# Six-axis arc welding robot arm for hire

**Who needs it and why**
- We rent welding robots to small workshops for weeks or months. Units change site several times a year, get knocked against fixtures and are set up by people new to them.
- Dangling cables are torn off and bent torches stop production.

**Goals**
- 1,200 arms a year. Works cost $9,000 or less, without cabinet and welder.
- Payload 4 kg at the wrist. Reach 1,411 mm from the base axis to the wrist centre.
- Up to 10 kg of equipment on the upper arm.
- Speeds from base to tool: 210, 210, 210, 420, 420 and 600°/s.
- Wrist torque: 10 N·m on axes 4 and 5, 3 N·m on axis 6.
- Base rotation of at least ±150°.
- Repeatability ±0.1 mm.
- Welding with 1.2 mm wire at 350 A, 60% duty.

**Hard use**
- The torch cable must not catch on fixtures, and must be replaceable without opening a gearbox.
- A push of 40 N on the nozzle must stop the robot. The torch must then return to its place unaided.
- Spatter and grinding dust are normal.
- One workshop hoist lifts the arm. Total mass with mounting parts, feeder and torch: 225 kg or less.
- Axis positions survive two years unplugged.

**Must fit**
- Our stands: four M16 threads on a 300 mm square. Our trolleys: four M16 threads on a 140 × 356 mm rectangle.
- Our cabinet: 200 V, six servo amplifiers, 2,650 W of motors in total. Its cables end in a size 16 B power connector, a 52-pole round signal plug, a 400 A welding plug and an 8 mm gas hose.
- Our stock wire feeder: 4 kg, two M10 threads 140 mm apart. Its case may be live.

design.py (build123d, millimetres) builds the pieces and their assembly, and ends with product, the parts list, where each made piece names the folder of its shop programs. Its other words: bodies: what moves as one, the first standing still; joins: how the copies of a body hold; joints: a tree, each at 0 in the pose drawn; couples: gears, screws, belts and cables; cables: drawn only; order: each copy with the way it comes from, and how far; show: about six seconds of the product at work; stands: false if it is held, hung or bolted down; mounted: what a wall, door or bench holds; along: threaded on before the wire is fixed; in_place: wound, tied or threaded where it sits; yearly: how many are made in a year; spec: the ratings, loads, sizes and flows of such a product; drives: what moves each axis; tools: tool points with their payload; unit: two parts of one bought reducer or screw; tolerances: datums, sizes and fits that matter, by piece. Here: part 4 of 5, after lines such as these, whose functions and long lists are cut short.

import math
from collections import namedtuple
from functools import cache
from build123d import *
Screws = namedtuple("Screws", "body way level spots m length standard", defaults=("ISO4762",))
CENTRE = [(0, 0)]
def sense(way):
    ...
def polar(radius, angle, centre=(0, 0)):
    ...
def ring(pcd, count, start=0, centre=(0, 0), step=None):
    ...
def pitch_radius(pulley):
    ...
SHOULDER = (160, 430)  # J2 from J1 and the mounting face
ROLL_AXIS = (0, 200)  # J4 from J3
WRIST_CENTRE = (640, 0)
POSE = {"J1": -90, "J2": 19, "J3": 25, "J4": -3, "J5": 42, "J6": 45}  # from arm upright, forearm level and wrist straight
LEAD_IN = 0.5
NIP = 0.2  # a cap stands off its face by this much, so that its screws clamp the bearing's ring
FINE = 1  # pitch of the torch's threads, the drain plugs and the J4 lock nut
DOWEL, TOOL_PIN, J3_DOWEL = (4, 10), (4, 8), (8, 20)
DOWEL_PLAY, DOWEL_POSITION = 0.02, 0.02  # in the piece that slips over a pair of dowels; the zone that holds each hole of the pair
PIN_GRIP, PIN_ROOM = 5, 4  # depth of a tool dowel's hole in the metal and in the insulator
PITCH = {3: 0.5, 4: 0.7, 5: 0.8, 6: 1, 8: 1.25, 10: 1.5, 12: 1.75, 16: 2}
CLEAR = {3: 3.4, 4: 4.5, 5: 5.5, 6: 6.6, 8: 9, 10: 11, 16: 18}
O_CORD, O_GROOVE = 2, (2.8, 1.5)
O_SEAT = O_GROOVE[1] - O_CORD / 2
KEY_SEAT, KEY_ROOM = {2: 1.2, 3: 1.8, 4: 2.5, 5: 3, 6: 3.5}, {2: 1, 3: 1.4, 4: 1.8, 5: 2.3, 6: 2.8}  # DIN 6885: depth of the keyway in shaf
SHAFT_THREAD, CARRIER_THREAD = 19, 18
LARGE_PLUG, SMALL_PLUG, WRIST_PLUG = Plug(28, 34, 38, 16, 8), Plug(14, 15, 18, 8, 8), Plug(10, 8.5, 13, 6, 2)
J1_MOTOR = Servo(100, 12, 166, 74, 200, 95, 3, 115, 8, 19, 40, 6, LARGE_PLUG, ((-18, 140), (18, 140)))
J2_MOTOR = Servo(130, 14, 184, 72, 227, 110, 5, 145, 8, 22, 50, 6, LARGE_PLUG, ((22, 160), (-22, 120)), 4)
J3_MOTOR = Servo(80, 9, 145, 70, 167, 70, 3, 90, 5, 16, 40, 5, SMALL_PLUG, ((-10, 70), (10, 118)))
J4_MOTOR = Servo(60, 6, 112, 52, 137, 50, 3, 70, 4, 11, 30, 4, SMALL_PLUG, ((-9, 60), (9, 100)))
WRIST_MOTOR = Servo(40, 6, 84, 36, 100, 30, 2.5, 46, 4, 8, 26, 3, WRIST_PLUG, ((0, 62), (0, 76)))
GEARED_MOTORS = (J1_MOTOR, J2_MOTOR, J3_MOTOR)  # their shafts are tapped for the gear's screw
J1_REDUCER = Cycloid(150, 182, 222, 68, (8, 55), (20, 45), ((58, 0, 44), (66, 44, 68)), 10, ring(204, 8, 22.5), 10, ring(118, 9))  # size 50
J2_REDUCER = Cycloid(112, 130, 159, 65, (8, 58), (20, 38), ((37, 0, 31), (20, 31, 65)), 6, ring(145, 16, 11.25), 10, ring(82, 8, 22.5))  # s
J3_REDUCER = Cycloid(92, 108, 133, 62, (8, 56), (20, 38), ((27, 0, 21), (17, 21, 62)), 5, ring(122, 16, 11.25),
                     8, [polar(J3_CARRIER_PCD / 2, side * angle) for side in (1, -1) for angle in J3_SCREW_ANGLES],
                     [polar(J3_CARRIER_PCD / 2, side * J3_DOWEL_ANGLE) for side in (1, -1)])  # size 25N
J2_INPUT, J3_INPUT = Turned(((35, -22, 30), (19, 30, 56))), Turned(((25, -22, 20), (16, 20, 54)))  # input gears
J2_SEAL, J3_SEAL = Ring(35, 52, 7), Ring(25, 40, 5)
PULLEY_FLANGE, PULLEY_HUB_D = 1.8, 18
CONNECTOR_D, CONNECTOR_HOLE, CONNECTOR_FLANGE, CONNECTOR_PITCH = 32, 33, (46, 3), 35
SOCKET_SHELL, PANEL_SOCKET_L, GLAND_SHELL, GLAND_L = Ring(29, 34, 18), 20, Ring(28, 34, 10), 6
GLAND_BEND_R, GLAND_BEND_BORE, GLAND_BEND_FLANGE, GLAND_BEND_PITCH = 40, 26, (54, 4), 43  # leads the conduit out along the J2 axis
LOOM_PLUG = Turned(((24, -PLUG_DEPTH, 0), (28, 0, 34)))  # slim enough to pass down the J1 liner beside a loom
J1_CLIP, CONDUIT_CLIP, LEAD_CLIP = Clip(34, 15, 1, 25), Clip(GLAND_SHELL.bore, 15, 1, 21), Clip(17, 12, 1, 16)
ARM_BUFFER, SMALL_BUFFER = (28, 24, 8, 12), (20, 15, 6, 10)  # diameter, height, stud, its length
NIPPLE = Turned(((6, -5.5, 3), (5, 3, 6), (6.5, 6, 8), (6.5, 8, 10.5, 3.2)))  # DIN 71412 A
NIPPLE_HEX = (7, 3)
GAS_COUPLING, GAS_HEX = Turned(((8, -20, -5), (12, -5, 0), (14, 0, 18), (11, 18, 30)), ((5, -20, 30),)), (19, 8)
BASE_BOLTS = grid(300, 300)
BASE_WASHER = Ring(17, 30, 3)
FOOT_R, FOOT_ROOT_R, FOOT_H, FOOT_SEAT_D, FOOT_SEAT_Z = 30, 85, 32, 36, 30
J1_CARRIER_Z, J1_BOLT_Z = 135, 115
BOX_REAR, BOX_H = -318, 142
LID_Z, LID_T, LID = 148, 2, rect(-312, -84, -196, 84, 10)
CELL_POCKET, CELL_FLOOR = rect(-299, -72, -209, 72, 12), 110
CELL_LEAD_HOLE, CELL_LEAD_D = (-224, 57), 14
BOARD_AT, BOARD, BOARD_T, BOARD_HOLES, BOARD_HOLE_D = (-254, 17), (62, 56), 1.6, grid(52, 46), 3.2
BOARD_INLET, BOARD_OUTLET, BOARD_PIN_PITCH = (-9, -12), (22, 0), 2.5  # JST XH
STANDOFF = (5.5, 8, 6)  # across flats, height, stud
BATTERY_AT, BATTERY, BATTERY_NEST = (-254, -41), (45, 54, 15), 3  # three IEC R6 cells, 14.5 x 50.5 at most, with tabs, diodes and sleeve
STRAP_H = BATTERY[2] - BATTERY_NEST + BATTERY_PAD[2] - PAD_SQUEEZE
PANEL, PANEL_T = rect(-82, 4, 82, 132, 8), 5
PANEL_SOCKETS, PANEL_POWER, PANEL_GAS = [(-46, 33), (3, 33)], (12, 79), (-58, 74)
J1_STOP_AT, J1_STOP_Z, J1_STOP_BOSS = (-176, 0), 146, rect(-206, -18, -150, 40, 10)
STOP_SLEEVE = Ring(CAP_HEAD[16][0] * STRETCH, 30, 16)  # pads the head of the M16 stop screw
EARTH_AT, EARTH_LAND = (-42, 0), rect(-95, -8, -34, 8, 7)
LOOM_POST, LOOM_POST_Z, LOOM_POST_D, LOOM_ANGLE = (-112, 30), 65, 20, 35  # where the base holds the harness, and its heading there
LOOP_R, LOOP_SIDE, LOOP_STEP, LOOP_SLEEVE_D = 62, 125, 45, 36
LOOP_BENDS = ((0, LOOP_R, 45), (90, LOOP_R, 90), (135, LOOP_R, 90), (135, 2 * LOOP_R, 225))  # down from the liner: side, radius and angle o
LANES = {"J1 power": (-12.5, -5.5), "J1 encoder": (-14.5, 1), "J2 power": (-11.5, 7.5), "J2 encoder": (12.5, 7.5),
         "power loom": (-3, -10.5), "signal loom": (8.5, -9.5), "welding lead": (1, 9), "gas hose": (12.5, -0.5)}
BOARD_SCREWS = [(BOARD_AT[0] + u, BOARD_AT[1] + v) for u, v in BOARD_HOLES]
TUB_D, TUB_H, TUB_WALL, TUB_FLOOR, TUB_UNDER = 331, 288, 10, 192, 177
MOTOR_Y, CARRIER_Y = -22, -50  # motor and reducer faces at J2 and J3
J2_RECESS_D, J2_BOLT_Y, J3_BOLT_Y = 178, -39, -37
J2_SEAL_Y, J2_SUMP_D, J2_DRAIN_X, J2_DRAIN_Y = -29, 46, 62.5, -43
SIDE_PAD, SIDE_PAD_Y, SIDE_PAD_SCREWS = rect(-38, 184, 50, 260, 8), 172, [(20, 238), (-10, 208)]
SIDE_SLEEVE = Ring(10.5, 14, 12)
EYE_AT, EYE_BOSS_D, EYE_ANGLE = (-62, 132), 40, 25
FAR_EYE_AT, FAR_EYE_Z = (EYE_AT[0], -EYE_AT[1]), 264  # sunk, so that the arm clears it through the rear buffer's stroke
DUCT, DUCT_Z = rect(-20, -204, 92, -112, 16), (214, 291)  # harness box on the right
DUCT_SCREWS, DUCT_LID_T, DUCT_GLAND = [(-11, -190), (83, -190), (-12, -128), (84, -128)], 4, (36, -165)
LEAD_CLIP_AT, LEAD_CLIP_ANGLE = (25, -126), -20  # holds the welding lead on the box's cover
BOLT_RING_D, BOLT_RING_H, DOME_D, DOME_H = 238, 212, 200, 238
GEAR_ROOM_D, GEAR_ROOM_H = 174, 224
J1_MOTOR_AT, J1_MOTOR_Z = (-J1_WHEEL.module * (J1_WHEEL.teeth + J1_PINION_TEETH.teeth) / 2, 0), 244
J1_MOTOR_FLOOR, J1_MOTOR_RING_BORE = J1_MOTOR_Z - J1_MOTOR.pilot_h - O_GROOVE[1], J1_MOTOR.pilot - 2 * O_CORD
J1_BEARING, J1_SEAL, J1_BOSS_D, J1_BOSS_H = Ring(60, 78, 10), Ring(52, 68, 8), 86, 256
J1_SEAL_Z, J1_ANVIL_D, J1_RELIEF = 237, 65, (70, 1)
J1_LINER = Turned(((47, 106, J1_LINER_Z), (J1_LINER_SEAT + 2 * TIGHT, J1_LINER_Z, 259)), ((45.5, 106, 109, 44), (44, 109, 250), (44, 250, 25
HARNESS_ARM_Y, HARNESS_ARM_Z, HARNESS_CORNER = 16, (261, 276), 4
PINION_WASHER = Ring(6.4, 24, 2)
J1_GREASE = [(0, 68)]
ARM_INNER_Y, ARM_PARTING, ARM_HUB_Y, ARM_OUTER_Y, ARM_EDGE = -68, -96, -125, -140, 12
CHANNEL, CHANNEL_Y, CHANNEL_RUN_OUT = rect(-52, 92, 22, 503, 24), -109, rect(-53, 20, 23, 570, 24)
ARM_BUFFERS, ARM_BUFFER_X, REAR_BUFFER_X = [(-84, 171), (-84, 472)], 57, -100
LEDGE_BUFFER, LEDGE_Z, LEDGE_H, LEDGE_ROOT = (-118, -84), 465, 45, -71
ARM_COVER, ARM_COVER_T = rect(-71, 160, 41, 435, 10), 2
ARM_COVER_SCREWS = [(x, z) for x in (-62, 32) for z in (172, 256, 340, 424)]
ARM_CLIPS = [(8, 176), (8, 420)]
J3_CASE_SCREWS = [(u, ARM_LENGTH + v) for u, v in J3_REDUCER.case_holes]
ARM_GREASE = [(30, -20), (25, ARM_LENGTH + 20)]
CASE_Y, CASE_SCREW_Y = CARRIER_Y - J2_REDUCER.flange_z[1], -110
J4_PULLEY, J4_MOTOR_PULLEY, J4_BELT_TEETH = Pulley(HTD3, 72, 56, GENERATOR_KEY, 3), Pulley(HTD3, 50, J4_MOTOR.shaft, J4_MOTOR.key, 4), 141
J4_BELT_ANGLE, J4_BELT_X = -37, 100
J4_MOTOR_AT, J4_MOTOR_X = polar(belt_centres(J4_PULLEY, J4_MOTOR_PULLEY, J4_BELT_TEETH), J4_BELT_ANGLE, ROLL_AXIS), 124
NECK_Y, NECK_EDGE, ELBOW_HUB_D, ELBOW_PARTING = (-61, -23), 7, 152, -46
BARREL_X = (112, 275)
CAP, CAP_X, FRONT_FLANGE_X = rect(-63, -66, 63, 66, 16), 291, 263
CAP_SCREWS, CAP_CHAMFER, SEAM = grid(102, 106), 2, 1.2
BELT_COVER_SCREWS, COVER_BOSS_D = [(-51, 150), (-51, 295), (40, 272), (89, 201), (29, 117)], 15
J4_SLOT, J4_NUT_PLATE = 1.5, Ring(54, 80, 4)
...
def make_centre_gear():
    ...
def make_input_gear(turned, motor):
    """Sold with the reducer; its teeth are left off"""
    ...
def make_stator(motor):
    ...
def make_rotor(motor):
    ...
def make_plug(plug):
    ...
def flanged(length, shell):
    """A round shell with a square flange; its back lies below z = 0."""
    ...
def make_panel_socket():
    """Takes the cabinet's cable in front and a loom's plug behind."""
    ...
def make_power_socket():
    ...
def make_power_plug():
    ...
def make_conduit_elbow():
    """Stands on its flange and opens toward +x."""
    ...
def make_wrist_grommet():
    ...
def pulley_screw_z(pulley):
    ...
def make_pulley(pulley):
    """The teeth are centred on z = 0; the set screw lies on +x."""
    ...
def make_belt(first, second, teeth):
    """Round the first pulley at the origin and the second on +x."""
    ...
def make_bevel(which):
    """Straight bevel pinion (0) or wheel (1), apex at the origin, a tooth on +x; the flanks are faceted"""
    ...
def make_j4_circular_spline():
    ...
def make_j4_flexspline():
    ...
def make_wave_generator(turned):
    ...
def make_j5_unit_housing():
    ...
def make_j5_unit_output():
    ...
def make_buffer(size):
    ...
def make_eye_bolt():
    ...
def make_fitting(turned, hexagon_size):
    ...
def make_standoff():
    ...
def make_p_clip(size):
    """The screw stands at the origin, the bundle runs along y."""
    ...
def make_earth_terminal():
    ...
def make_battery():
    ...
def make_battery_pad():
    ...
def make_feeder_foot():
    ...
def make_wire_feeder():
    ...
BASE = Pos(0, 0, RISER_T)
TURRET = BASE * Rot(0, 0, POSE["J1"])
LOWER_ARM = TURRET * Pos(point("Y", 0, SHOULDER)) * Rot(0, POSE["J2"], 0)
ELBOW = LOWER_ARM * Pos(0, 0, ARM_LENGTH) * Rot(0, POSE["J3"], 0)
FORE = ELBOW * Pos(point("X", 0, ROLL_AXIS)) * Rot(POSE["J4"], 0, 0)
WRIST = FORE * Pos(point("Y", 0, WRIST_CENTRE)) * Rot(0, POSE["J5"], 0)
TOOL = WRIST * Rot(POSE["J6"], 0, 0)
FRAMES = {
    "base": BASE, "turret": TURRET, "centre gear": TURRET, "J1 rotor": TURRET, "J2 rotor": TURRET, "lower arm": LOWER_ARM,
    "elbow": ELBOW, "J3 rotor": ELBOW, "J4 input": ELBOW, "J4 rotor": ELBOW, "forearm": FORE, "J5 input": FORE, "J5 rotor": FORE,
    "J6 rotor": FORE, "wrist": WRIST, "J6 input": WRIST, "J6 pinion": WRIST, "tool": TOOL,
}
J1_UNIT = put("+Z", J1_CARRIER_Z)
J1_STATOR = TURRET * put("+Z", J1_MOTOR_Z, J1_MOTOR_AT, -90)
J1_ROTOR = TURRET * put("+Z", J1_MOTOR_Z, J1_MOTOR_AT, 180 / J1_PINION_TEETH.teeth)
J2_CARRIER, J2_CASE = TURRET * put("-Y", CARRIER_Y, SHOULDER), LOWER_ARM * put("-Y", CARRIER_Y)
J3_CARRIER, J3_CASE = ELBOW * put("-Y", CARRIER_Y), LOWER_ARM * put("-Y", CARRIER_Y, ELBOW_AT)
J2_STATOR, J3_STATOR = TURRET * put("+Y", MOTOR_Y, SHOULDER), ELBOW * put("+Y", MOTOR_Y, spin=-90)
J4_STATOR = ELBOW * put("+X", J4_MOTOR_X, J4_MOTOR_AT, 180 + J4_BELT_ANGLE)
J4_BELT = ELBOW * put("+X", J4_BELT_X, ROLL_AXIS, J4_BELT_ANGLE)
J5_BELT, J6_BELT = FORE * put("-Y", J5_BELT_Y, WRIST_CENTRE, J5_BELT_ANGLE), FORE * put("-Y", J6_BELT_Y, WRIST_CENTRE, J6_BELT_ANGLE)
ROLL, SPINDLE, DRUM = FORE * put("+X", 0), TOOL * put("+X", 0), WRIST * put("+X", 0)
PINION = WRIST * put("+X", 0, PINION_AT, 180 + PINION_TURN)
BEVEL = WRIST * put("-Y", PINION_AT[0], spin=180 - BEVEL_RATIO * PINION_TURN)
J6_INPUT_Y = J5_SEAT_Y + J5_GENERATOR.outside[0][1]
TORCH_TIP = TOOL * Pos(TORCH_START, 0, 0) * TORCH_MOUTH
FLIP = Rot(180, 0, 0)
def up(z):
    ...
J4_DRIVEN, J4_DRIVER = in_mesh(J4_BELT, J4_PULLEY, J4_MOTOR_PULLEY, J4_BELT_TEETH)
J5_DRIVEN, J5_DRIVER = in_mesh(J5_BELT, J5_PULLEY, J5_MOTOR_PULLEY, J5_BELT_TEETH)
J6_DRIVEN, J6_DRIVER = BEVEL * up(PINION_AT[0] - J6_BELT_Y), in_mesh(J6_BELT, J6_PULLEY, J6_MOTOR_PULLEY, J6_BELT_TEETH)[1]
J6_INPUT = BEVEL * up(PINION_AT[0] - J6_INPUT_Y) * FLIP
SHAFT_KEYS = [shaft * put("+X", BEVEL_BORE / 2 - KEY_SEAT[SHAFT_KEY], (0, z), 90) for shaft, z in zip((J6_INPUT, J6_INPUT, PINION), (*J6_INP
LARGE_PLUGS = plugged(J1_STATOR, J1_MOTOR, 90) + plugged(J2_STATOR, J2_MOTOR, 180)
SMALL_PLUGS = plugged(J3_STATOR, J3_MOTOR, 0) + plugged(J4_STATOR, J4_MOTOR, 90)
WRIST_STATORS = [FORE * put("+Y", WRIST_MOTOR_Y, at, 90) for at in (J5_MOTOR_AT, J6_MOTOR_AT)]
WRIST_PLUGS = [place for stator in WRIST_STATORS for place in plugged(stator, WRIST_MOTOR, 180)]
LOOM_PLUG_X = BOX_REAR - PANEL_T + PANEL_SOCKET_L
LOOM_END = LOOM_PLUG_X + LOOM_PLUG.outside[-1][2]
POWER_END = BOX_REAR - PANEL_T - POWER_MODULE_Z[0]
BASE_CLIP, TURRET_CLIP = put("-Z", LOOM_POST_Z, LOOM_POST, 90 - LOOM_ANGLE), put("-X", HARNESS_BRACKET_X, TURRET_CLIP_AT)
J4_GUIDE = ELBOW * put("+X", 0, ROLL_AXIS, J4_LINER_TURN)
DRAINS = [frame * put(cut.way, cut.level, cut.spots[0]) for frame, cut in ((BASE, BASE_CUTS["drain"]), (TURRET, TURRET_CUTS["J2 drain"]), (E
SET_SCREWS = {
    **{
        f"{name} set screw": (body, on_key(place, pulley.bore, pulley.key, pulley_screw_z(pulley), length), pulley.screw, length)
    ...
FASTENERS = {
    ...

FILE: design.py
    "J2 gear screw": Screws("J2 rotor", "-Y", CARRIER_Y - J2_INPUT.outside[1][2], [SHOULDER], 6, 50),
    "J2 case screw": Screws("lower arm", "-Y", CASE_SCREW_Y, J2_REDUCER.case_holes, 6, 35),
    "J3 case screw": Screws("lower arm", "-Y", CASE_SCREW_Y, J3_CASE_SCREWS, 5, 35),
    "Arm cover screw": Screws("lower arm", "-Y", ARM_OUTER_Y - ARM_COVER_T, ARM_COVER_SCREWS, 5, 12, "ISO7380"),
    "Clip screw": Screws("lower arm", "-Y", CHANNEL_Y - 2 * CONDUIT_CLIP.thickness, ARM_CLIPS, 5, 10),
    "J3 carrier screw": Screws("elbow", "+Y", J3_BOLT_Y + J3_RING.width, J3_REDUCER.carrier_holes, 8, 30),
    "J3 stop screw": Screws("elbow", "-Y", J3_STOP_Y - J3_STOP.inside[0][2], [J3_STOP_AT], 12, 50),
    "J3 motor screw": Screws("elbow", "+Y", MOTOR_Y + J3_MOTOR.flange, J3_MOTOR_SCREWS, 5, 20),
    "J3 gear screw": Screws("J3 rotor", "-Y", CARRIER_Y - J3_INPUT.outside[1][2], CENTRE, 5, 55),
    "Elbow gland screw": Screws("elbow", "-Y", NECK_GLAND_Y - CONNECTOR_FLANGE[1], connector_screws([NECK_GLAND]), 4, 10),
    "J4 reducer screw": Screws("elbow", "-X", J4_SEAT_X + J4_SPLINE.outside[0][1], on_roll_axis(J4_SPLINE_SCREWS), 4, 25),
    "J4 cap screw": Screws("elbow", "+X", CAP_X, on_roll_axis(CAP_SCREWS), 6, 25),
    "J4 motor screw": Screws("elbow", "+X", J4_MOTOR_X + J4_MOTOR.flange, J4_MOTOR_SCREWS, 4, 22),
    "Belt cover screw": Screws("elbow", "-X", BELT_COVER_SEAT_X, BELT_COVER_SCREWS, 4, 25),
    "J4 tube screw": Screws("elbow", "-X", J4_LINER.outside[0][1], on_roll_axis(J4_TUBE_SCREWS), 3, 12),
    "Bracket screw": Screws("elbow", "+Y", BRACKET_Y, BRACKET_SCREWS, 8, 20),
    "Feeder bolt": Screws("elbow", "-Z", BRACKET_TOP - BRACKET_T - FEEDER_WASHER.width, FEEDER_BOLTS, 10, 20),
    "Feeder foot screw": Screws("elbow", "-Z", FOOT_SCREW_Z, FOOT_SCREWS, 5, 16),
    "J4 output screw": Screws("forearm", "+X", J4_OUTPUT_X + J4_SHAFT.inside[1][2], J4_OUTPUT_SCREWS, 4, 16),
    "Forearm screw": Screws("forearm", "+X", ROOT_SEAT_X, FOREARM_SCREWS, 6, 25),
    "J5 unit screw": Screws("forearm", "+Y", J5_SEAT_Y + J5_HOUSING.outside[1][2], FOREARM_CUTS["J5 unit screws"].spots, 3, 16),
    "J5 motor screw": Screws("forearm", "+Y", WRIST_MOTOR_Y + WRIST_MOTOR.flange, ring(WRIST_MOTOR.pcd, 4, 45, J5_MOTOR_AT), 4, 10),
    "J6 motor screw": Screws("forearm", "+Y", WRIST_MOTOR_Y + WRIST_MOTOR.flange, ring(WRIST_MOTOR.pcd, 4, 45, J6_MOTOR_AT), 4, 10),
    "Motor plate screw": Screws("forearm", "-Y", WRIST_MOTOR_Y - WRIST_PLATE_T, WRIST_PLATE_SCREWS, 4, 12, "ISO7380"),
    "Forearm cover screw": Screws("forearm", "-Y", FOREARM_COVER_SEAT_Y, FOREARM_COVER_SCREWS, 4, 16),
    "Cheek screw": Screws("wrist", "+Y", CHEEK_SCREW_Y, CHEEK_SCREWS, 3, 16),
    "J6 case screw": Screws("wrist", "-X", J6_CASE_SCREW_X, J6_CASE_SCREWS, 4, 30),
    "Wrist grease plug": Screws("wrist", "+Z", WRIST_PORT_Z, WRIST_PORTS, 4, 6, "ISO7380"),
    "Retainer screw": Screws("wrist", "+X", WRIST_X[2] - J6_RETAINER_CUTS["heads"].depth, RETAINER_SCREWS, 3, 12),
    "Flange screw": Screws("tool", "+X", FLANGE_SEAT_X, FLANGE_SCREWS, 4, 25),
    "Sensor screw": Screws("tool", "+X", SENSOR_SCREW_X, SENSOR_SCREWS, 4, 20),
    "Sensor cap screw": Screws("tool", "+X", SENSOR_X[2] - SENSOR_CAP_CUTS["heads"].depth, SENSOR_CAP_SCREWS, 3, 12),
}


def fitted(name):
    if name in SET_SCREWS:
        _, place, m, length = SET_SCREWS[name]
        return [place * make_screw(m, length, "ISO4026")]
    screws = FASTENERS[name]
    return [FRAMES[screws.body] * put(screws.way, screws.level, at) * make_screw(screws.m, screws.length, screws.standard) for at in screws.spots]


if __name__ == "__main__":
    assembly = Compound(children=[
        Location() * make_riser_plate(),  # Riser plate-1
        BASE * make_base(),  # Base-1
        *[BASE * put("+Z", FOOT_SEAT_Z, at) * make_plain_ring(BASE_WASHER) for at in BASE_BOLTS],  # Base washer
        BASE * up(J1_BOLT_Z) * make_j1_cable_tube(),  # J1 cable tube-1
        BASE * put("-X", BOX_REAR - PANEL_T) * FLIP * make_connector_plate(),  # Connector plate-1
        BASE * put("-X", BOX_REAR - PANEL_T, PANEL_SOCKETS[0]) * make_panel_socket(),  # Signal socket-1
        BASE * put("-X", BOX_REAR - PANEL_T, PANEL_SOCKETS[1]) * make_panel_socket(),  # Welding socket-1
        BASE * put("-X", BOX_REAR - PANEL_T, PANEL_POWER) * make_power_socket(),  # Power socket-1
        BASE * put("+X", LOOM_PLUG_X, PANEL_SOCKETS[0]) * lathed(LOOM_PLUG),  # Signal plug-1
        BASE * put("+X", LOOM_PLUG_X, PANEL_SOCKETS[1]) * lathed(LOOM_PLUG),  # Welding plug-1
        BASE * put("-X", BOX_REAR - PANEL_T, PANEL_POWER) * make_power_plug(),  # Power plug-1
        BASE * BASE_CLIP * make_p_clip(J1_CLIP),  # Base clip-1
        BASE * put("-X", BOX_REAR - PANEL_T, PANEL_GAS) * make_fitting(GAS_COUPLING, GAS_HEX),  # Gas coupling-1
        BASE * up(LID_Z) * make_battery_lid(),  # Battery lid-1
        BASE * put("+Z", CELL_FLOOR - BATTERY_NEST, BATTERY_AT) * make_battery(),  # Battery-1
        BASE * put("+Z", CELL_FLOOR, BATTERY_AT) * make_battery_strap(),  # Battery strap-1
        BASE * put("-Z", CELL_FLOOR + STRAP_H, BATTERY_AT) * make_battery_pad(),  # Battery pad-1
        *[BASE * put("+Z", CELL_FLOOR, at) * make_standoff() for at in BOARD_SCREWS],  # Standoff
        BASE * put("+Z", CELL_FLOOR + STANDOFF[1], BOARD_AT) * make_battery_board(),  # Battery board-1
        BASE * put("+Z", J1_STOP_Z, J1_STOP_AT) * make_plain_ring(STOP_SLEEVE),  # Stop sleeve-1
        BASE * put("-Z", J1_BOLT_Z, EARTH_AT, 180) * make_earth_terminal(),  # Earth terminal-1
        BASE * J1_UNIT * make_reducer_carrier(J1_REDUCER),  # J1 reducer carrier-1
        BASE * J1_UNIT * up(O_SEAT) * make_o_ring(face_ring_bore(J1_REDUCER)),  # J1 face O-ring-1
        *[place * make_drain_plug() for place in DRAINS],  # Drain plug

        TURRET * make_turret(),  # Turret-1
        TURRET * J1_UNIT * make_reducer_case(J1_REDUCER, CLEAR[10]),  # J1 reducer case-1
        TURRET * J1_UNIT * up(pilot_ring(J1_REDUCER)[1]) * make_o_ring(pilot_ring(J1_REDUCER)[0]),  # J1 pilot O-ring-1
        TURRET * J1_UNIT * make_centre_gear(),  # J1 centre gear-1
        TURRET * up(GEAR_ROOM_H) * make_outer_ring(J1_BEARING),  # J1 bearing outer ring-1
        TURRET * up(GEAR_ROOM_H) * make_inner_ring(J1_BEARING),  # J1 bearing inner ring-1
        TURRET * put("-Z", J1_SEAL_Z + J1_SEAL.width) * make_lip_seal(J1_SEAL),  # J1 lip seal-1
        TURRET * put("+Z", J1_MOTOR_FLOOR + O_CORD / 2, J1_MOTOR_AT) * make_o_ring(J1_MOTOR_RING_BORE),  # J1 motor O-ring-1
        J1_STATOR * make_stator(J1_MOTOR),  # J1 motor stator-1
        J1_ROTOR * make_rotor(J1_MOTOR),  # J1 motor rotor-1
        J1_ROTOR * up(-J1_MOTOR.reach) * make_j1_pinion(),  # J1 pinion-1
        J1_ROTOR * put("-Z", -J1_MOTOR.reach) * make_plain_ring(PINION_WASHER),  # Pinion washer-1
        TURRET * make_j1_liner(),  # J1 liner-1
        TURRET * make_harness_bracket(),  # Harness bracket-1
        TURRET * TURRET_CLIP * make_p_clip(J1_CLIP),  # Turret clip-1
        TURRET * up(DUCT_Z[1]) * make_turret_cover(),  # Turret cover-1
        TURRET * put("+Z", DUCT_Z[1] + DUCT_LID_T, DUCT_GLAND, -90) * make_conduit_elbow(),  # Conduit elbow-1
        TURRET * put("+Z", DUCT_Z[1] + DUCT_LID_T, LEAD_CLIP_AT, LEAD_CLIP_ANGLE) * make_p_clip(LEAD_CLIP),  # Lead clip-1
        TURRET * put("+Z", TUB_H, EYE_AT, EYE_ANGLE) * make_eye_bolt(),  # Eye bolt-1
        TURRET * put("+Z", FAR_EYE_Z, FAR_EYE_AT, -EYE_ANGLE) * make_eye_bolt(),  # Eye bolt-2
        *[TURRET * put("+Y", SIDE_PAD_Y - 1, at) * make_plain_ring(SIDE_SLEEVE) for at in SIDE_PAD_SCREWS],  # Transport sleeve
        TURRET * put("+Z", DOME_H - 1, J1_GREASE[0]) * make_fitting(NIPPLE, NIPPLE_HEX),  # Grease nipple-1
        J2_CARRIER * make_reducer_carrier(J2_REDUCER),  # J2 reducer carrier-1
        J2_CARRIER * up(O_SEAT) * make_o_ring(face_ring_bore(J2_REDUCER)),  # J2 face O-ring-1
        J2_CARRIER * make_input_gear(J2_INPUT, J2_MOTOR),  # J2 input gear-1
        TURRET * put("-Y", J2_SEAL_Y - 1, SHOULDER) * make_lip_seal(J2_SEAL),  # J2 lip seal-1

        J2_STATOR * make_stator(J2_MOTOR),  # J2 motor stator-1
        J2_STATOR * make_rotor(J2_MOTOR),  # J2 motor rotor-1
        *[place * make_plug(LARGE_PLUG) for place in LARGE_PLUGS],  # Large plug

        LOWER_ARM * make_lower_arm(),  # Lower arm-1
        J2_CASE * make_reducer_case(J2_REDUCER, J2_REDUCER.case_screw),  # J2 reducer case-1
        J2_CASE * up(pilot_ring(J2_REDUCER)[1]) * make_o_ring(pilot_ring(J2_REDUCER)[0]),  # J2 pilot O-ring-1
        J3_CASE * make_reducer_case(J3_REDUCER, J3_REDUCER.case_screw),  # J3 reducer case-1
        J3_CASE * up(pilot_ring(J3_REDUCER)[1]) * make_o_ring(pilot_ring(J3_REDUCER)[0]),  # J3 pilot O-ring-1
        LOWER_ARM * put("-Y", ARM_OUTER_Y) * make_lower_arm_cover(),  # Lower arm cover-1
        *[LOWER_ARM * put("+X", ARM_BUFFER_X, at) * make_buffer(ARM_BUFFER) for at in ARM_BUFFERS],  # Arm buffer
        LOWER_ARM * put("-X", REAR_BUFFER_X, ARM_BUFFERS[0]) * make_buffer(ARM_BUFFER),  # Arm buffer-3
        LOWER_ARM * put("+Z", LEDGE_Z, LEDGE_BUFFER) * make_buffer(ARM_BUFFER),  # Arm buffer-4
        *[LOWER_ARM * put("-Y", CHANNEL_Y, at) * make_p_clip(CONDUIT_CLIP) for at in ARM_CLIPS],  # P-clip
        *[LOWER_ARM * put("-Y", ARM_HUB_Y + 1, at) * make_fitting(NIPPLE, NIPPLE_HEX) for at in ARM_GREASE],  # Grease nipple

        ELBOW * make_elbow_housing(),  # Elbow housing-1
        J3_CARRIER * make_reducer_carrier(J3_REDUCER),  # J3 reducer carrier-1
        *[J3_CARRIER * Pos(*at, -J3_DOWEL[1] / 2) * make_dowel(J3_DOWEL) for at in J3_REDUCER.pins],  # J3 dowel
        ELBOW * put("+Y", J3_BOLT_Y) * make_j3_pressure_ring(),  # J3 pressure ring-1
        ELBOW * put("-Y", J3_STOP_Y, J3_STOP_AT) * make_j3_stop(),  # J3 stop-1
        J3_CARRIER * up(O_SEAT) * make_o_ring(face_ring_bore(J3_REDUCER)),  # J3 face O-ring-1
        J3_CARRIER * make_input_gear(J3_INPUT, J3_MOTOR),  # J3 input gear-1
        ELBOW * put("-Y", J3_BOLT_Y) * make_lip_seal(J3_SEAL),  # J3 lip seal-1
        J3_STATOR * make_stator(J3_MOTOR),  # J3 motor stator-1
        ELBOW * put("+Y", MOTOR_Y) * make_rotor(J3_MOTOR),  # J3 motor rotor-1
        ELBOW * put("-Y", NECK_GLAND_Y, NECK_GLAND) * flanged(GLAND_L, GLAND_SHELL),  # Conduit gland-1
        *[place * make_plug(SMALL_PLUG) for place in SMALL_PLUGS],  # Small plug
        J4_STATOR * make_stator(J4_MOTOR),  # J4 motor stator-1
        J4_DRIVER * up(J4_MOTOR_X - J4_BELT_X) * make_rotor(J4_MOTOR),  # J4 motor rotor-1
        ELBOW * put("+X", BARREL_X[0] - J4_NUT_PLATE.width, J4_MOTOR_AT, J4_BELT_ANGLE) * make_j4_motor_plate(),  # J4 motor plate-1
        J4_DRIVER * make_pulley(J4_MOTOR_PULLEY),  # J4 motor pulley-1
        J4_DRIVEN * make_pulley(J4_PULLEY),  # J4 pulley-1
        J4_BELT * make_belt(J4_PULLEY, J4_MOTOR_PULLEY, J4_BELT_TEETH),  # J4 belt-1
        ELBOW * put("+X", J4_SEAT_X, ROLL_AXIS) * make_j4_circular_spline(),  # J4 circular spline-1
        J4_DRIVEN * up(J4_SEAT_X - J4_BELT_X) * make_wave_generator(J4_GENERATOR),  # J4 wave generator-1
        *[ELBOW * put("+X", x, ROLL_AXIS) * make_outer_ring(J4_BEARING) for x in J4_BEARING_X],  # J4 bearing outer ring
        ELBOW * put("+X", J4_BEARING_X[0] + J4_BEARING.width, ROLL_AXIS) * make_j4_outer_spacer(),  # J4 outer spacer-1
        ELBOW * put("+X", J4_BEARING_X[1] + J4_BEARING.width, ROLL_AXIS) * make_plain_ring(J4_SHIM),  # J4 shim-1
        ELBOW * put("+X", BARREL_X[1] + NIP, ROLL_AXIS) * make_j4_bearing_cap(),  # J4 bearing cap-1
        ELBOW * put("-X", CAP_X, ROLL_AXIS) * make_lip_seal(J4_SEAL),  # J4 lip seal-1
        ELBOW * make_belt_cover(),  # Belt cover-1
        J4_GUIDE * make_j4_guide_tube(),  # J4 guide tube-1
        J4_GUIDE * make_j4_liner(),  # J4 liner-1
        ELBOW * make_feeder_bracket(),  # Feeder bracket-1
        ELBOW * make_wire_feeder(),  # Wire feeder-1
        ELBOW * make_feeder_foot(),  # Feeder foot-1
        *[ELBOW * put("-Z", BRACKET_TOP - BRACKET_T, at) * make_plain_ring(FEEDER_WASHER) for at in FEEDER_BOLTS],  # Feeder washer

        FORE * make_forearm(),  # Forearm-1
        ROLL * up(J4_SEAT_X) * make_j4_flexspline(),  # J4 flexspline-1
        ROLL * up(J4_OUTPUT_X) * make_j4_shaft(),  # J4 shaft-1
        ROLL * put("-Z", J4_SEAT_X + J4_FLEXSPLINE.inside[1][1]) * make_lip_seal(J4_INPUT_SEAL),  # J4 input seal-1
        *[ROLL * up(x) * make_inner_ring(J4_BEARING) for x in J4_BEARING_X],  # J4 bearing inner ring
        ROLL * up(J4_BEARING_X[0] + J4_BEARING.width) * make_j4_inner_spacer(),  # J4 inner spacer-1
        ROLL * up(J4_OUTPUT_X) * make_j4_lock_nut(),  # J4 lock nut-1
        FORE * make_forearm_cover(),  # Forearm cover-1
        *[place * make_stator(WRIST_MOTOR) for place in WRIST_STATORS],  # Wrist motor stator
        *[place * make_plug(WRIST_PLUG) for place in WRIST_PLUGS],  # Wrist plug
        FORE * make_wrist_grommet(),  # Wrist grommet-1
        FORE * put("+Y", MOTOR_BOX_Y, MOTOR_BOX_HOLE) * lathed(BOX_PLUG),  # Motor box plug-1
        J5_DRIVER * up(J5_BELT_Y - WRIST_MOTOR_Y) * FLIP * make_rotor(WRIST_MOTOR),  # Wrist motor rotor-1
        J6_DRIVER * up(J6_BELT_Y - WRIST_MOTOR_Y) * FLIP * make_rotor(WRIST_MOTOR),  # Wrist motor rotor-2
        *[FORE * put("-Y", WRIST_MOTOR_Y, at) * make_wrist_motor_plate() for at in (J5_MOTOR_AT, J6_MOTOR_AT)],  # Wrist motor plate
        J5_DRIVER * make_pulley(J5_MOTOR_PULLEY),  # J5 motor pulley-1
        J5_DRIVEN * make_pulley(J5_PULLEY),  # J5 pulley-1
        J5_BELT * make_belt(J5_PULLEY, J5_MOTOR_PULLEY, J5_BELT_TEETH),  # J5 belt-1
        J6_DRIVER * make_pulley(J6_MOTOR_PULLEY),  # J6 motor pulley-1
        J6_DRIVEN * make_pulley(J6_PULLEY),  # J6 pulley-1
        J6_BELT * make_belt(J6_PULLEY, J6_MOTOR_PULLEY, J6_BELT_TEETH),  # J6 belt-1
        FORE * put("+Y", J5_SEAT_Y, WRIST_CENTRE) * make_j5_unit_housing(),  # J5 reducer housing-1
        J5_DRIVEN * up(J5_BELT_Y - J5_SEAT_Y) * FLIP * make_wave_generator(J5_GENERATOR),  # J5 wave generator-1
        *[WRIST * put("+Y", y) * make_outer_ring(SMALL_BEARING) for y in (J5_SEAT_Y, J6_INPUT_Y)],  # Small bearing outer ring
        *[WRIST * put("+Y", y) * make_inner_ring(SMALL_BEARING) for y in (J5_SEAT_Y, J6_INPUT_Y)],  # Small bearing inner ring
        FORE * put("+Y", BEAM_Y, J5_BUFFER_AT) * make_buffer(SMALL_BUFFER),  # Small buffer-1

        WRIST * make_wrist_housing(),  # Wrist housing-1
        WRIST * put("+Y", J5_SEAT_Y) * make_j5_unit_output(),  # J5 reducer output-1
        J6_INPUT * make_j6_input_shaft(),  # J6 input shaft-1
        *[place * make_shaft_key() for place in SHAFT_KEYS],  # Shaft key
        WRIST * put("-Y", J6_INPUT_Y) * make_plain_ring(PULLEY_SPACER),  # Pulley spacer-1
        BEVEL * make_bevel(0),  # Bevel pinion-1
        PINION * make_bevel(1),  # Bevel wheel-1
        *[place * up(hub[1]) * make_plain_ring(SHIM) for place, hub in zip((BEVEL, PINION), BEVEL_HUBS)],  # Bevel shim
        PINION * make_j6_pinion_shaft(),  # J6 pinion shaft-1
        PINION * up(PINION_BEARING_X) * make_outer_ring(PINION_BEARING),  # Pinion bearing outer ring-1
        PINION * up(PINION_BEARING_X) * make_inner_ring(PINION_BEARING),  # Pinion bearing inner ring-1
        PINION * up(WRIST_X[1]) * make_outer_ring(SMALL_BEARING),  # Small bearing outer ring-3
        PINION * up(WRIST_X[1]) * make_inner_ring(SMALL_BEARING),  # Small bearing inner ring-3
        DRUM * make_j6_bearing_case(),  # J6 bearing case-1
        *[WRIST * put("+X", WRIST_X[1] - DOWEL[1] / 2, at) * make_dowel() for at in J6_DOWELS],  # Dowel
        DRUM * Pos(0, THROW) * make_j6_eccentric(),  # J6 eccentric-1
        DRUM * make_j6_retainer(),  # J6 retainer-1
        DRUM * up(J6_BEARING_X) * make_outer_ring(J6_BEARING),  # J6 bearing outer ring-1
        DRUM * up(J6_REAR_SEAL_X) * make_lip_seal(J6_REAR_SEAL),  # J6 rear lip seal-1
        DRUM * put("-Z", WRIST_X[2]) * make_lip_seal(J6_FRONT_SEAL),  # J6 front lip seal-1

        SPINDLE * make_j6_spindle(),  # J6 spindle-1
        SPINDLE * make_j6_cable_sleeve(),  # J6 cable sleeve-1
        SPINDLE * up(J6_BEARING_X) * make_inner_ring(J6_BEARING),  # J6 bearing inner ring-1
        SPINDLE * make_tool_flange(),  # Tool flange-1
        TOOL * put("+X", J6_SPINDLE.outside[-1][2] - DOWEL[1] / 2, FLANGE_DOWEL[0]) * make_dowel(),  # Dowel-3
        TOOL * put("+X", FLANGE_X - PIN_GRIP, TOOL_DOWEL[0]) * make_dowel(TOOL_PIN),  # Tool dowel-1
        TOOL * put("-X", SENSOR_X[0] + PIN_GRIP, SENSOR_PIN[0]) * make_dowel(TOOL_PIN),  # Tool dowel-2
        SPINDLE * make_insulator(),  # Insulator-1
        SPINDLE * make_sensor_body(),  # Sensor body-1
        *[SPINDLE * Pos(at) * lathed(SENSOR_BUSH) for at in SENSOR_SCREWS],  # Insulating bush
        *[SPINDLE * Pos(at) * lathed(SWITCH) for at in SWITCHES],  # Sensor switch
        SPINDLE * up(SENSOR_X[0]) * make_sensor_spring(),  # Sensor spring-1
        SPINDLE * make_sensor_plate(),  # Sensor plate-1
        *[SPINDLE * Pos(*at, BALL_X) * make_ball() for at in BALLS],  # Sensor ball
        SPINDLE * make_torch_holder(),  # Torch holder-1
        SPINDLE * make_sensor_cap(),  # Sensor cap-1
        SPINDLE * put("+X", KEY_R, (0, KEY_X)) * make_dowel(),  # Dowel-4
        *[SPINDLE * Pos(*at, SENSOR_X[1] - DOWEL[1] / 2) * make_dowel() for at in SENSOR_DOWELS],  # Dowel
        SPINDLE * make_torch_socket(),  # Torch socket-1
        SPINDLE * lathed(CABLE_END),  # Torch cable end-1
        SPINDLE * put("-X", TORCH_SOCKET_D / 2 - LEAD_IN, (0, NECK_PIN_X)) * make_dowel(TOOL_PIN),  # Neck pin-1
        SPINDLE * make_neck_shank(),  # Neck shank-1
        SPINDLE * up(GAS_RING_X) * make_o_ring(GAS_RING_BORE),  # Gas O-ring-1
        SPINDLE * make_neck_nut(),  # Neck nut-1
        SPINDLE * make_nut_cover(),  # Nut cover-1
        SPINDLE * make_sensor_boot(),  # Sensor boot-1
        TOOL * Pos(TORCH_START, 0, 0) * make_torch_neck(),  # Torch neck-1
        TOOL * Pos(TORCH_START, 0, 0) * swan_neck(*NECK_SLEEVE),  # Neck sleeve-1
        TOOL * Pos(TORCH_START, 0, 0) * make_neck_jacket(),  # Neck jacket-1
        TORCH_TIP * make_gas_diffuser(),  # Gas diffuser-1
        TORCH_TIP * lathed(CONTACT_TIP),  # Contact tip-1
        TORCH_TIP * lathed(NOZZLE_BUSH),  # Nozzle bush-1
        TORCH_TIP * make_gas_nozzle(),  # Gas nozzle-1

        *fitted("Base bolt"),  # Base bolt
        *fitted("Stop screw"),  # Stop screw
        *fitted("Base clip screw"),  # Base clip screw
        *fitted("Earth screw"),  # Earth screw
        *fitted("J1 carrier screw"),  # J1 carrier screw
        *fitted("Connector plate screw"),  # Connector plate screw
        *fitted("Socket screw"),  # Socket screw
        *fitted("Power socket screw"),  # Power socket screw
        *fitted("Power plug screw"),  # Power plug screw
        *fitted("Lid screw"),  # Lid screw
        *fitted("Board screw"),  # Board screw
        *fitted("Strap screw"),  # Strap screw
        *fitted("J1 case screw"),  # J1 case screw
        *fitted("Harness bracket screw"),  # Harness bracket screw
        *fitted("Turret clip screw"),  # Turret clip screw
        *fitted("Lead clip screw"),  # Lead clip screw
        *fitted("J1 motor screw"),  # J1 motor screw
        *fitted("J1 pinion screw"),  # J1 pinion screw
        *fitted("Turret cover screw"),  # Turret cover screw
        *fitted("Turret gland screw"),  # Turret gland screw
        *fitted("Transport screw"),  # Transport screw
        *fitted("J2 carrier screw"),  # J2 carrier screw
        *fitted("J2 motor screw"),  # J2 motor screw
        *fitted("J2 gear screw"),  # J2 gear screw
        *fitted("J2 case screw"),  # J2 case screw
        *fitted("J3 case screw"),  # J3 case screw
        *fitted("Arm cover screw"),  # Arm cover screw
        *fitted("Clip screw"),  # Clip screw
        *fitted("J3 carrier screw"),  # J3 carrier screw
        *fitted("J3 stop screw"),  # J3 stop screw
        *fitted("J3 motor screw"),  # J3 motor screw
        *fitted("J3 gear screw"),  # J3 gear screw
        *fitted("Elbow gland screw"),  # Elbow gland screw
        *fitted("J4 reducer screw"),  # J4 reducer screw
        *fitted("J4 cap screw"),  # J4 cap screw
        *fitted("J4 motor screw"),  # J4 motor screw
        *fitted("Belt cover screw"),  # Belt cover screw
        *fitted("J4 tube screw"),  # J4 tube screw
        *fitted("Bracket screw"),  # Bracket screw
        *fitted("Feeder bolt"),  # Feeder bolt
        *fitted("Feeder foot screw"),  # Feeder foot screw
        *fitted("J4 output screw"),  # J4 output screw
        *fitted("Forearm screw"),  # Forearm screw
        *fitted("J5 unit screw"),  # J5 unit screw
        *fitted("J5 motor screw"),  # J5 motor screw
        *fitted("J6 motor screw"),  # J6 motor screw
        *fitted("Motor plate screw"),  # Motor plate screw
        *fitted("Forearm cover screw"),  # Forearm cover screw
        *fitted("Cheek screw"),  # Cheek screw
        *fitted("J6 case screw"),  # J6 case screw
        *fitted("Wrist grease plug"),  # Wrist grease plug
        *fitted("Retainer screw"),  # Retainer screw
        *fitted("Flange screw"),  # Flange screw
        *fitted("Sensor screw"),  # Sensor screw
        *fitted("Sensor cap screw"),  # Sensor cap screw
        *fitted("J1 pinion set screw"),  # J1 pinion set screw
        *fitted("J4 pulley set screw"),  # J4 pulley set screw
        *fitted("J4 motor pulley set screw"),  # J4 motor pulley set screw
        *fitted("J5 pulley set screw"),  # J5 pulley set screw
        *fitted("J5 motor pulley set screw"),  # J5 motor pulley set screw
        *fitted("J6 pulley set screw"),  # J6 pulley set screw
        *fitted("J6 motor pulley set screw"),  # J6 motor pulley set screw
        *fitted("J4 nut set screw"),  # J4 nut set screw
        *fitted("Bevel pinion set screw"),  # Bevel pinion set screw
        *fitted("Bevel wheel set screw"),  # Bevel wheel set screw
        *fitted("Lower buffer set screw"),  # Lower buffer set screw
        *fitted("Upper buffer set screw"),  # Upper buffer set screw
        *fitted("Rear buffer set screw"),  # Rear buffer set screw
        *fitted("Ledge buffer set screw"),  # Ledge buffer set screw
    ])

# ---------------------------------------------------------------- the product

IVORY, BLUE, BLACK = "#d9d2bd paint", "#1d2b3d paint", "#18191b paint"
SCREW_FINISHES = {"J4 cap screw": IVORY, "Forearm screw": IVORY, "Wrist grease plug": "zinc steel", "J2 motor screw": "zinc steel"}


def one(*names):
    return [f"{name}-1" for name in names]


def several(name, *numbers):
    return [f"{name}-{k}" for k in numbers]


def screws_of(name):
    return several(name, *range(1, len(FASTENERS[name].spots) + 1))


def where(frame, at=(0, 0, 0)):
    return [round(v, 4) for v in (frame * Pos(at)).position]


def heading(frame, way):
    return [round(v, 7) for v in ((frame * Pos(WAYS.get(way, way))).position - frame.position).normalized()]


def fine(row, male, frame=Location()):
    return {"male": male, "d": row[0], "pitch": FINE, "from": where(frame, (0, 0, row[1])), "to": where(frame, (0, 0, row[2]))}


FINE_THREADS = {
    "Torch neck": [fine((NECK_THREAD[0], 0, -NECK_THREAD[1]), False, TORCH_MOUTH)],
    "Gas diffuser": [fine(DIFFUSER.outside[k], True) for k in (0, 4)],
    "Torch socket": [fine(TORCH_SOCKET.outside[-1], True)],
    "Neck nut": [fine(NECK_NUT.inside[0], False)],
    "Torch holder": [fine(TORCH_HOLDER.outside[-1], True)],
    "Nut cover": [fine(NUT_COVER.inside[0], False)],
    "J4 shaft": [fine(J4_SHAFT.outside[1], True)],
    "J4 lock nut": [fine(J4_NUT.inside[0], False)],
    "Gas nozzle": [fine(NOZZLE.inside[0], False)],
}


def made(material, finish, *names):
    return {name: {"folder": name.lower().replace(" ", "_"), "material": material, "finish": finish, **({"threads": FINE_THREADS[name]} if name in FINE_THREADS else {})} for name in names}


def bought(what, material, finish, grams, **more):
    return {"bought": what, "material": material, "finish": finish, "grams": grams, **more}


def threads(m, spots, start, end, male=False):
    return [{"male": male, "d": m, "pitch": PITCH[m], "from": [u, v, start], "to": [u, v, end]} for u, v in spots]


def servo(name, motor, watts, rpm, grams, option=""):
    what = f"AC servo motor {motor.frame} frame, 200 V {watts} W, {rpm[0]} rpm rated and {rpm[1]} at most, with 24 V spring brake and 17-bit absolute encoder{option}"
    end = threads(motor.key, CENTRE, -motor.reach, SHAFT_THREAD - motor.reach) if motor in GEARED_MOTORS else []
    return {f"{name} motor stator": bought(what, "steel", BLACK, 0.75 * grams), f"{name} motor rotor": bought(what, "steel", "bright steel", 0.25 * grams, threads=end)}


def cycloid(name, unit, what, grams, gear, gear_grams):
    tapped = threads(unit.case_screw, unit.case_holes, *unit.flange_z[::-1]) if unit is not J1_REDUCER else []
    return {
        f"{name} reducer case": bought(what, "alloy steel", "blackened steel", 0.45 * grams, threads=tapped),
        f"{name} reducer carrier": bought(what, "alloy steel", "grey steel", 0.55 * grams, threads=threads(unit.carrier_screw, unit.carrier_holes, 0, CARRIER_THREAD)),
        f"{name} {gear}": bought(what, "alloy steel", "ground steel", gear_grams),
        f"{name} face O-ring": {"bought": f"ORING {face_ring_bore(unit):g}x{O_CORD}"},
        f"{name} pilot O-ring": {"bought": f"ORING {pilot_ring(unit)[0]:g}x{O_CORD}"},
    }


def bearing(name, what, grams):
    return {f"{name} {side} ring": bought(what, "bearing steel", "ground steel", share * grams) for side, share in (("outer", 0.6), ("inner", 0.4))}


def lip_seal(seal):
    return bought("rotary shaft seal {} x {} x {}, type A, nbr".format(*seal), "rubber", "black rubber", round((seal.outside**2 - seal.bore**2) * seal.width / 600))

def belt_stage(name, first, second, teeth):
    belting, pieces = first.belting, {}
    for role, pulley in (("pulley", first), ("motor pulley", second)):
        z, r = pulley_screw_z(pulley), pitch_radius(pulley)
        hole = {"male": False, "d": pulley.screw, "pitch": PITCH[pulley.screw], "from": [PULLEY_HUB_D / 2 if pulley.hub else r - 1.5, 0, z], "to": [pulley.bore / 2 + KEY_ROOM[pulley.key], 0, z]}
        what = f"timing pulley round-tooth {belting.pitch} mm, {pulley.teeth} teeth, {belting.width} mm belt, bore {pulley.bore} with keyway {pulley.key} P9"
        pieces[f"{name} {role}"] = bought(what, "aluminium 6061", "aluminium", round((r**2 - pulley.bore**2 / 4) * belting.face / 90) + 2, threads=[hole])
    what = f"timing belt round-tooth {belting.pitch} mm, {belting.width} wide, endless, {teeth * belting.pitch} long, {teeth} teeth"
    return {**pieces, f"{name} belt": bought(what, "rubber", "black rubber", 6, flexible=True)}


def buffer(size, grams):
    return bought("rubber stop buffer {} x {} with M{} stud {} mm".format(*size), "rubber", "black rubber", grams, threads=threads(size[2], CENTRE, 0, -size[3], True))


def dowelled(cut, *bores):
    """A pair of dowel holes, reamed in one set-up and placed from the joint face and the bores in it."""
    under, beside = cut.level - sense(cut.way) * 2, Vector(cut.spots[0]).rotate(Axis.Z, 15)
    return {
        "datums": [point(cut.way, cut.level, (beside.X, beside.Y)), *(point(cut.way, under, at) for at in bores)],
        "features": [{"at": point(cut.way, under, at), "size": "H7", "position": DOWEL_POSITION} for at in cut.spots],
    }


def fit(body, way, *copies, travel=80):
    return {"put": [name if name[-1].isdigit() or name[0] == "@" else f"{name}-1" for name in copies], "from": heading(FRAMES.get(body, body) if isinstance(body, str) else body, way), "travel": travel}


def drive_in(name):
    if name in SET_SCREWS:
        return fit(SET_SCREWS[name][1], "+Z", name, travel=30)
    return fit(FASTENERS[name].body, FASTENERS[name].way, *screws_of(name), travel=FASTENERS[name].length + 15)


def group(name, first, *steps):
    return {"group": name, "steps": [{"put": first}, *steps]}


def rings(name, number=1):
    return [f"{name} outer ring-{number}", f"{name} inner ring-{number}"]


def motor_parts(name, number=1):
    return [f"{name} motor stator-{number}", f"{name} motor rotor-{number}"]


def main_motor(name, body):
    return [
        group(f"{name} motor", motor_parts(name), fit(body, "-Y", f"{name} input gear"), drive_in(f"{name} gear screw")),
        fit(body, "+Y", f"@{name} motor", travel=220), drive_in(f"{name} motor screw"),
    ]


def main_reducer(name, body, face, back):
    return group(f"{name} reducer", one(f"{name} reducer carrier", f"{name} reducer case"), fit(body, face, f"{name} face O-ring"), fit(body, back, f"{name} pilot O-ring"))


def wrist_motor(name, number):
    return [
        group(f"{name} motor", motor_parts("Wrist", number), fit("forearm", "-Y", f"Wrist motor plate-{number}"), drive_in(f"{name} motor screw"),
              fit("forearm", "-Y", f"{name} motor pulley"), drive_in(f"{name} motor pulley set screw"),
              *(fit("forearm", "-X", f"Wrist plug-{k}", travel=12) for k in (2 * number - 1, 2 * number))),
        fit("forearm", "-Y", f"@{name} motor", travel=150),
    ]


def path_point(seconds, *angles, **more):
    return {"move": dict(zip(POSE, angles)), "seconds": seconds, **more}


def cable(d, finish, *stations):
    """Stations are a body, a point in its frame and, where it is fixed, a direction; elsewhere the cable bends evenly."""
    points = [Vector(where(FRAMES[body], at)) for body, at, *_ in stations]
    through = []
    for k, (body, _, *way) in enumerate(stations):
        if way:
            direction = heading(FRAMES[body], way[0])
        else:
            before, after = points[k] - points[k - 1], points[k + 1] - points[k]
            direction = heading(Location(), before * (after.length / before.length) + after * (before.length / after.length))
        through.append([body, list(points[k]), direction])
    return {"d": d, "finish": finish, "through": through}


def on(body, *places):
    return [(body, *at) if len(at) == 2 else (body, at) for at in places]


def into(body, place, plug):
    local = FRAMES[body].inverse() * place
    return body, where(local, (plug.neck, 0, plug.height / 2)), tuple(heading(local, "-X"))


@cache
def j1_loop():
    """Frames along the harness, with z along it, from the base's clip to the liner. It is laid untwisted with J1 at 0, so each is turned by its share of J1."""
    frames = [up(J1_LINER.outside[0][1])]
    for side, radius, angle in LOOP_BENDS:
        centre = Rot(0, 0, LOOP_SIDE + side) * Pos(radius, 0)
        for _ in range(angle // LOOP_STEP):
            frames.insert(0, frames[0] * centre * Rot(0, -LOOP_STEP, 0) * centre.inverse())
    eye = Pos(where(BASE_CLIP, (-J1_CLIP.offset, 0, J1_CLIP.bundle / 2 + J1_CLIP.thickness)))
    x, y, _ = heading(frames[0], "+Z")
    clip = eye * Rot(0, 0, LOOM_ANGLE - math.degrees(math.atan2(y, x))) * Pos(-frames[0].position) * frames[0]
    frames.insert(0, clip * up(J1_CLIP.band / 2))
    places = [where(frame) for frame in frames] + [(0, 0, HARNESS_ARM_Z[0])]
    spans = [math.dist(*ends) for ends in zip(places, places[1:])]
    return [clip * up(-J1_CLIP.band / 2)] + [frame * Rot(0, 0, POSE["J1"] * sum(spans[:k]) / sum(spans)) for k, frame in enumerate(frames)]


def round_j1(frames, lane=(0, 0)):
    return on("base", *((where(frame, lane), tuple(heading(frame, "+Z"))) for frame in frames))


def up_the_base(socket, lead, *by, start=LOOM_END):
    """From the connector plate through the base's clip, round J1, and up the liner through the turret's clip."""
    return on("base", (point("X", start, socket), "+X"), *by) + round_j1(j1_loop(), LANES[lead]) + on("turret", *(((*LANES[lead], z), "+Z") for z in HARNESS_ARM_Z))


def up_the_arm(x, y):
    return on("lower arm", *(((x, y, z), "+Z") for z in (ARM_CLIPS[0][1] - 12, ARM_CLIPS[1][1] + 12)))


def to_the_conduit(lead, offset):
    """In two half turns: from the turret's clip over and down beside the cheek, then through the harness box and up into the gland."""
    x, y = DUCT_GLAND[0] + offset, DUCT_GLAND[1]
    clip, fall, gland = (Vector(*at, HARNESS_ARM_Z[1]) for at in (LANES[lead], (x, y / 2), (x, y)))
    crest, dip = ((tuple((a + b) / 2 + (0, 0, side * (b - a).length / 2)), tuple(b - a)) for a, b, side in ((clip, fall, 1), (fall, gland, -1)))
    return on("turret", crest, (tuple(fall), "-Z"), dip, (tuple(gland), "+Z"), ((x, y, DUCT_Z[1] + DUCT_LID_T - GLAND_L), "+Z"))


def out_of_the_neck(angle, r=11):
    return on("elbow", *((point("Y", y, polar(r, angle, NECK_GLAND)), "+Y") for y in (NECK_GLAND_Y + GLAND_L, NECK_Y[1])))


def to_wrist_motor(k):
    """Along a flat of the J4 liner, in a slack bow beside its nose, and through the grommet: 205 from tube to grommet, where either end of J4 asks 170.
    The loop in the motor box lets the motor be plugged outside its window."""
    flat_lane = Vector(J4_LINER_FLAT + WRIST_LEAD / 2, (-1) ** (k + 1) * WRIST_LEAD / 2).rotate(Axis.Z, J4_LINER_TURN + 90 * (k // 2))
    y, z = flat_lane.X, ROLL_AXIS[1] + flat_lane.Y
    hole, plug = GROMMET_HOLES[k], into("forearm", WRIST_PLUGS[(3, 2, 0, 1)[k]], WRIST_PLUG)
    first, last = math.degrees(math.atan2(flat_lane.Y, y)), math.degrees(math.atan2(24, hole[1]))
    (r, sweep), mouth = WRIST_BOWS[k], J4_TUBE.outside[-1][2]
    steps = [(n / len(BOW_SHAPE), out) for n, out in enumerate(BOW_SHAPE, 1)]
    coil = [(mouth + share * (ROOT_SEAT_X - mouth), *polar(min(r, 20 + 16 * share), first + share * (last - first) + out * sweep)) for share, out in steps]
    loop = [
        [(327, 20, 88), (344, 10, 113), (375, -35, 111), (400, -33, 124)],
        [(331, 7, 82), (342, 4, 110), (375, -51, 112), (395, -52, 121)],
        [(322, -22, 78), (320, -32, 87), (331, -40, 113)],
        [(328, -41, 87), (334, -50, 107), (341, -7, 115)],
    ][k]
    rise = [((58, 1.5 * y - math.copysign(5, y), level), "+Z") for level in (150, z - 20)]
    return out_of_the_neck(106 + 28 * k) + on("elbow", ((122, 12 - 6 * k, 100), "-X"), *rise, ((J4_LINER.outside[0][1], y, z), "+X"), ((mouth, y, z), "+X")) + on(
        "forearm", *coil[:-1], (coil[-1], "+X"), *(((*hole, level), "+Z") for level in GROMMET_Z), *loop) + [plug]


def switch_lead(at, angle, side):
    """Through the insulator's slot, and loosely round the cable's end to its terminal, so that the torch can tip."""
    floor, sleeve = SENSOR_X[0] - 2.5, CABLE_END.outside[0][0] / 2
    round_it = [point("X", x, polar(r, angle + side * by)) for x, r, by in ((floor, 21, 2), (floor, 15, 12), (floor + 2, 14.5, 45))]
    return on("tool", (point("X", SWITCH.outside[0][1], polar(0.7, angle + side * 90, at)), "-X"), *round_it,
              (point("X", SWITCH.outside[0][1], polar(sleeve, angle + side * 70)), point("X", 0.5, polar(-1, angle + side * 70))))


LEAD, HOSE = "black rubber", "#1f86b4 plastic"
FEEDER_REAR = FEEDER_CASE[0][0] - FEEDER_CASE[0][2]
TORCH_BOW = [("elbow", point("X", J4_OUTPUT_X + 20, ROLL_AXIS), "+X"), *on("forearm", ((330, 0, 0), "+X"), (440, 0, 18), (560, 0, 46)), ("wrist", (J6_SLEEVE.outside[0][1], 0, 0), "+X")]
# The eight leads through J1 are robot grades for a twist of 360 degrees a metre each way: fine-stranded, with wrapped screens and PUR jackets; the gas hose is of soft PU.
# Between the two clips they are greased and not tied, so that each turns in itself along the whole loop and draws its slack from it
CABLES = [
    cable(8, LEAD, *up_the_base((19, PANEL_POWER[1]), "J1 power", (-209, 4, 72), start=POWER_END), into("turret", LARGE_PLUGS[1], LARGE_PLUG)),
    cable(6, LEAD, *up_the_base((-39, 27), "J1 encoder", (-192, 13, 58)), into("turret", LARGE_PLUGS[0], LARGE_PLUG)),
    cable(8, LEAD, *up_the_base((34, PANEL_POWER[1]), "J2 power", start=POWER_END), ("turret", (14, 70, 336)), into("turret", LARGE_PLUGS[3], LARGE_PLUG)),
    cable(6, LEAD, *up_the_base((-47, 23), "J2 encoder", (-200, -7, 27)), ("turret", (53, 85, 320)), into("turret", LARGE_PLUGS[2], LARGE_PLUG)),
    cable(13, LEAD, *up_the_base((-3, PANEL_POWER[1]), "power loom", (-219, -5, 66), start=POWER_END), *to_the_conduit("power loom", -6)),  # power of J3 to J6 and the feeder
    cable(10, LEAD, *up_the_base((-51, 34), "signal loom", (-194, -30, 32)), *to_the_conduit("signal loom", 7)),  # their signals, and the shock sensor's
    cable(CONDUIT_CLIP.bundle, LEAD,  # conduit, with these two looms in it; each loop is 500 long, which keeps a radius of 85 or more over all of J2 and J3
          *on("turret", ((DUCT_GLAND[0], DUCT_GLAND[1] - GLAND_BEND_R, DUCT_Z[1] + DUCT_LID_T + GLAND_BEND_FLANGE[1] + GLAND_BEND_R), "-Y"), (26, -266, 355), (18, -305, 402), (34, -312, 469)),
          *on("lower arm", (-108, -283, 50), ((-65, -227, 68), (6, 8, -1)), (-36, -179, 76), (-18, -139, 112)), *up_the_arm(-13, -124), *on("lower arm", (-16, -150, 514), (-2, -205, 581)),
          *on("elbow", (37, -230, 68), (103, -200, 111), (145, -138, 114), (point("Y", NECK_GLAND_Y - CONNECTOR_FLANGE[1], NECK_GLAND), "+Y"))),
    cable(LEAD_CLIP.bundle, LEAD, *up_the_base(PANEL_SOCKETS[1], "welding lead"),  # welding lead of 60 mm2, in one length and in free air
          *on("turret", ((19, -50, 331), (2, -10, -1)), ((21, -85, 317), (-2, -10, -7)),
              ((*polar(-LEAD_CLIP.offset, LEAD_CLIP_ANGLE, LEAD_CLIP_AT), 304.5), (*polar(1, LEAD_CLIP_ANGLE - 90), 0)), (-5, -188, 323), (17, -237, 372), (79, -232, 440)),
          *on("lower arm", (-56, -190, 29), ((-42, -143, 82), (2, 6, 10))), *up_the_arm(-39, -118), ("lower arm", (-47, -156, 520)),
          *on("elbow", (-112, -150, 50), (-186, -100, 170), ((FEEDER_REAR - 70, -45, 222), (0, 1, 0.3)), ((FEEDER_REAR, 12, 228), "+X"))),
    cable(10, HOSE, *up_the_base(PANEL_GAS, "gas hose", (-200, -21, 45), start=LOOM_PLUG_X),  # shield gas
          *on("turret", (36, -41, 328), (60, -95, 322), (85, -128, 318), (206, -168, 333)), *on("lower arm", (126, -166, 50), (52, -166, 104), (-20, -158, 118)), *up_the_arm(-41, -133),
          ("lower arm", (-64, -158, 506)), *on("elbow", (-150, -80, -26), (-250, -56, -28), (-312, -36, 64), (-245, -22, 158), ((FEEDER_REAR, -20, 170), "+X"))),
    cable(6, LEAD, *out_of_the_neck(-95), ("elbow", (104, 40, 62)), into("elbow", SMALL_PLUGS[0], SMALL_PLUG)),  # J3 power
    cable(5, LEAD, *out_of_the_neck(-135), ("elbow", (104, 60, 72)), into("elbow", SMALL_PLUGS[1], SMALL_PLUG)),  # J3 encoder
    cable(6, LEAD, *out_of_the_neck(-45), ("elbow", (146, 48, 86), "+Y"), into("elbow", SMALL_PLUGS[2], SMALL_PLUG)),  # J4 power
    cable(5, LEAD, *out_of_the_neck(10), into("elbow", SMALL_PLUGS[3], SMALL_PLUG)),  # J4 encoder
    *(cable(WRIST_LEAD, LEAD, *to_wrist_motor(k)) for k in range(4)),  # power and encoders of J5 and J6
    cable(7, LEAD, *out_of_the_neck(0, 0), *on("elbow", (122, 30, 94), (0, 60, 92), ((-45, 60, 148), "+Z"))),  # feeder lead
    # Coaxial torch cable of 50 mm2: current, gas, wire liner and the sensor's two cores. It lies free in the wrist's bore, so its bow gives a radius
    # of 120 at 90 degrees of J5 and 68 at 135, and it follows the sensor through its 5 degrees.
    cable(TORCH_CABLE_D, LEAD, ("elbow", point("X", FEEDER_OUTLET[1], ROLL_AXIS), "+X"), *TORCH_BOW, ("tool", (CABLE_END.outside[0][1], 0, 0), "+X")),
    cable(TORCH_GUARD_D, LEAD, *TORCH_BOW),  # its loose spatter guard, a corrugated hose that bends to a radius of 45; the ribs are left off
    *(cable(1, LEAD, *switch_lead(at, angle, side)) for at, angle in zip(SWITCHES, SWITCH_ANGLES) for side in (-1, 1)),  # the terminals put the two switches in series
    *(cable(1.6, colour, *on("base", ((x, -20, 122), "+Z"), (x, -7, 139), ((x, BOARD_AT[1] + BOARD_INLET[1], 119.6), "-Z"))) for x, colour in ((-263, "red plastic"), (-260.5, "black plastic"))),  # battery to its board
    cable(4, LEAD, *on("base", ((-232, 21, 119.6), "+Z"), (-228, 39, 140), ((*CELL_LEAD_HOLE, 118), "-Z"), ((*CELL_LEAD_HOLE, 104), "-Z"), (-222, 30, 88), (-222, -14, 80), (-238, -36, 52), ((LOOM_END, -43, 42), "-X"))),  # board to the signal socket
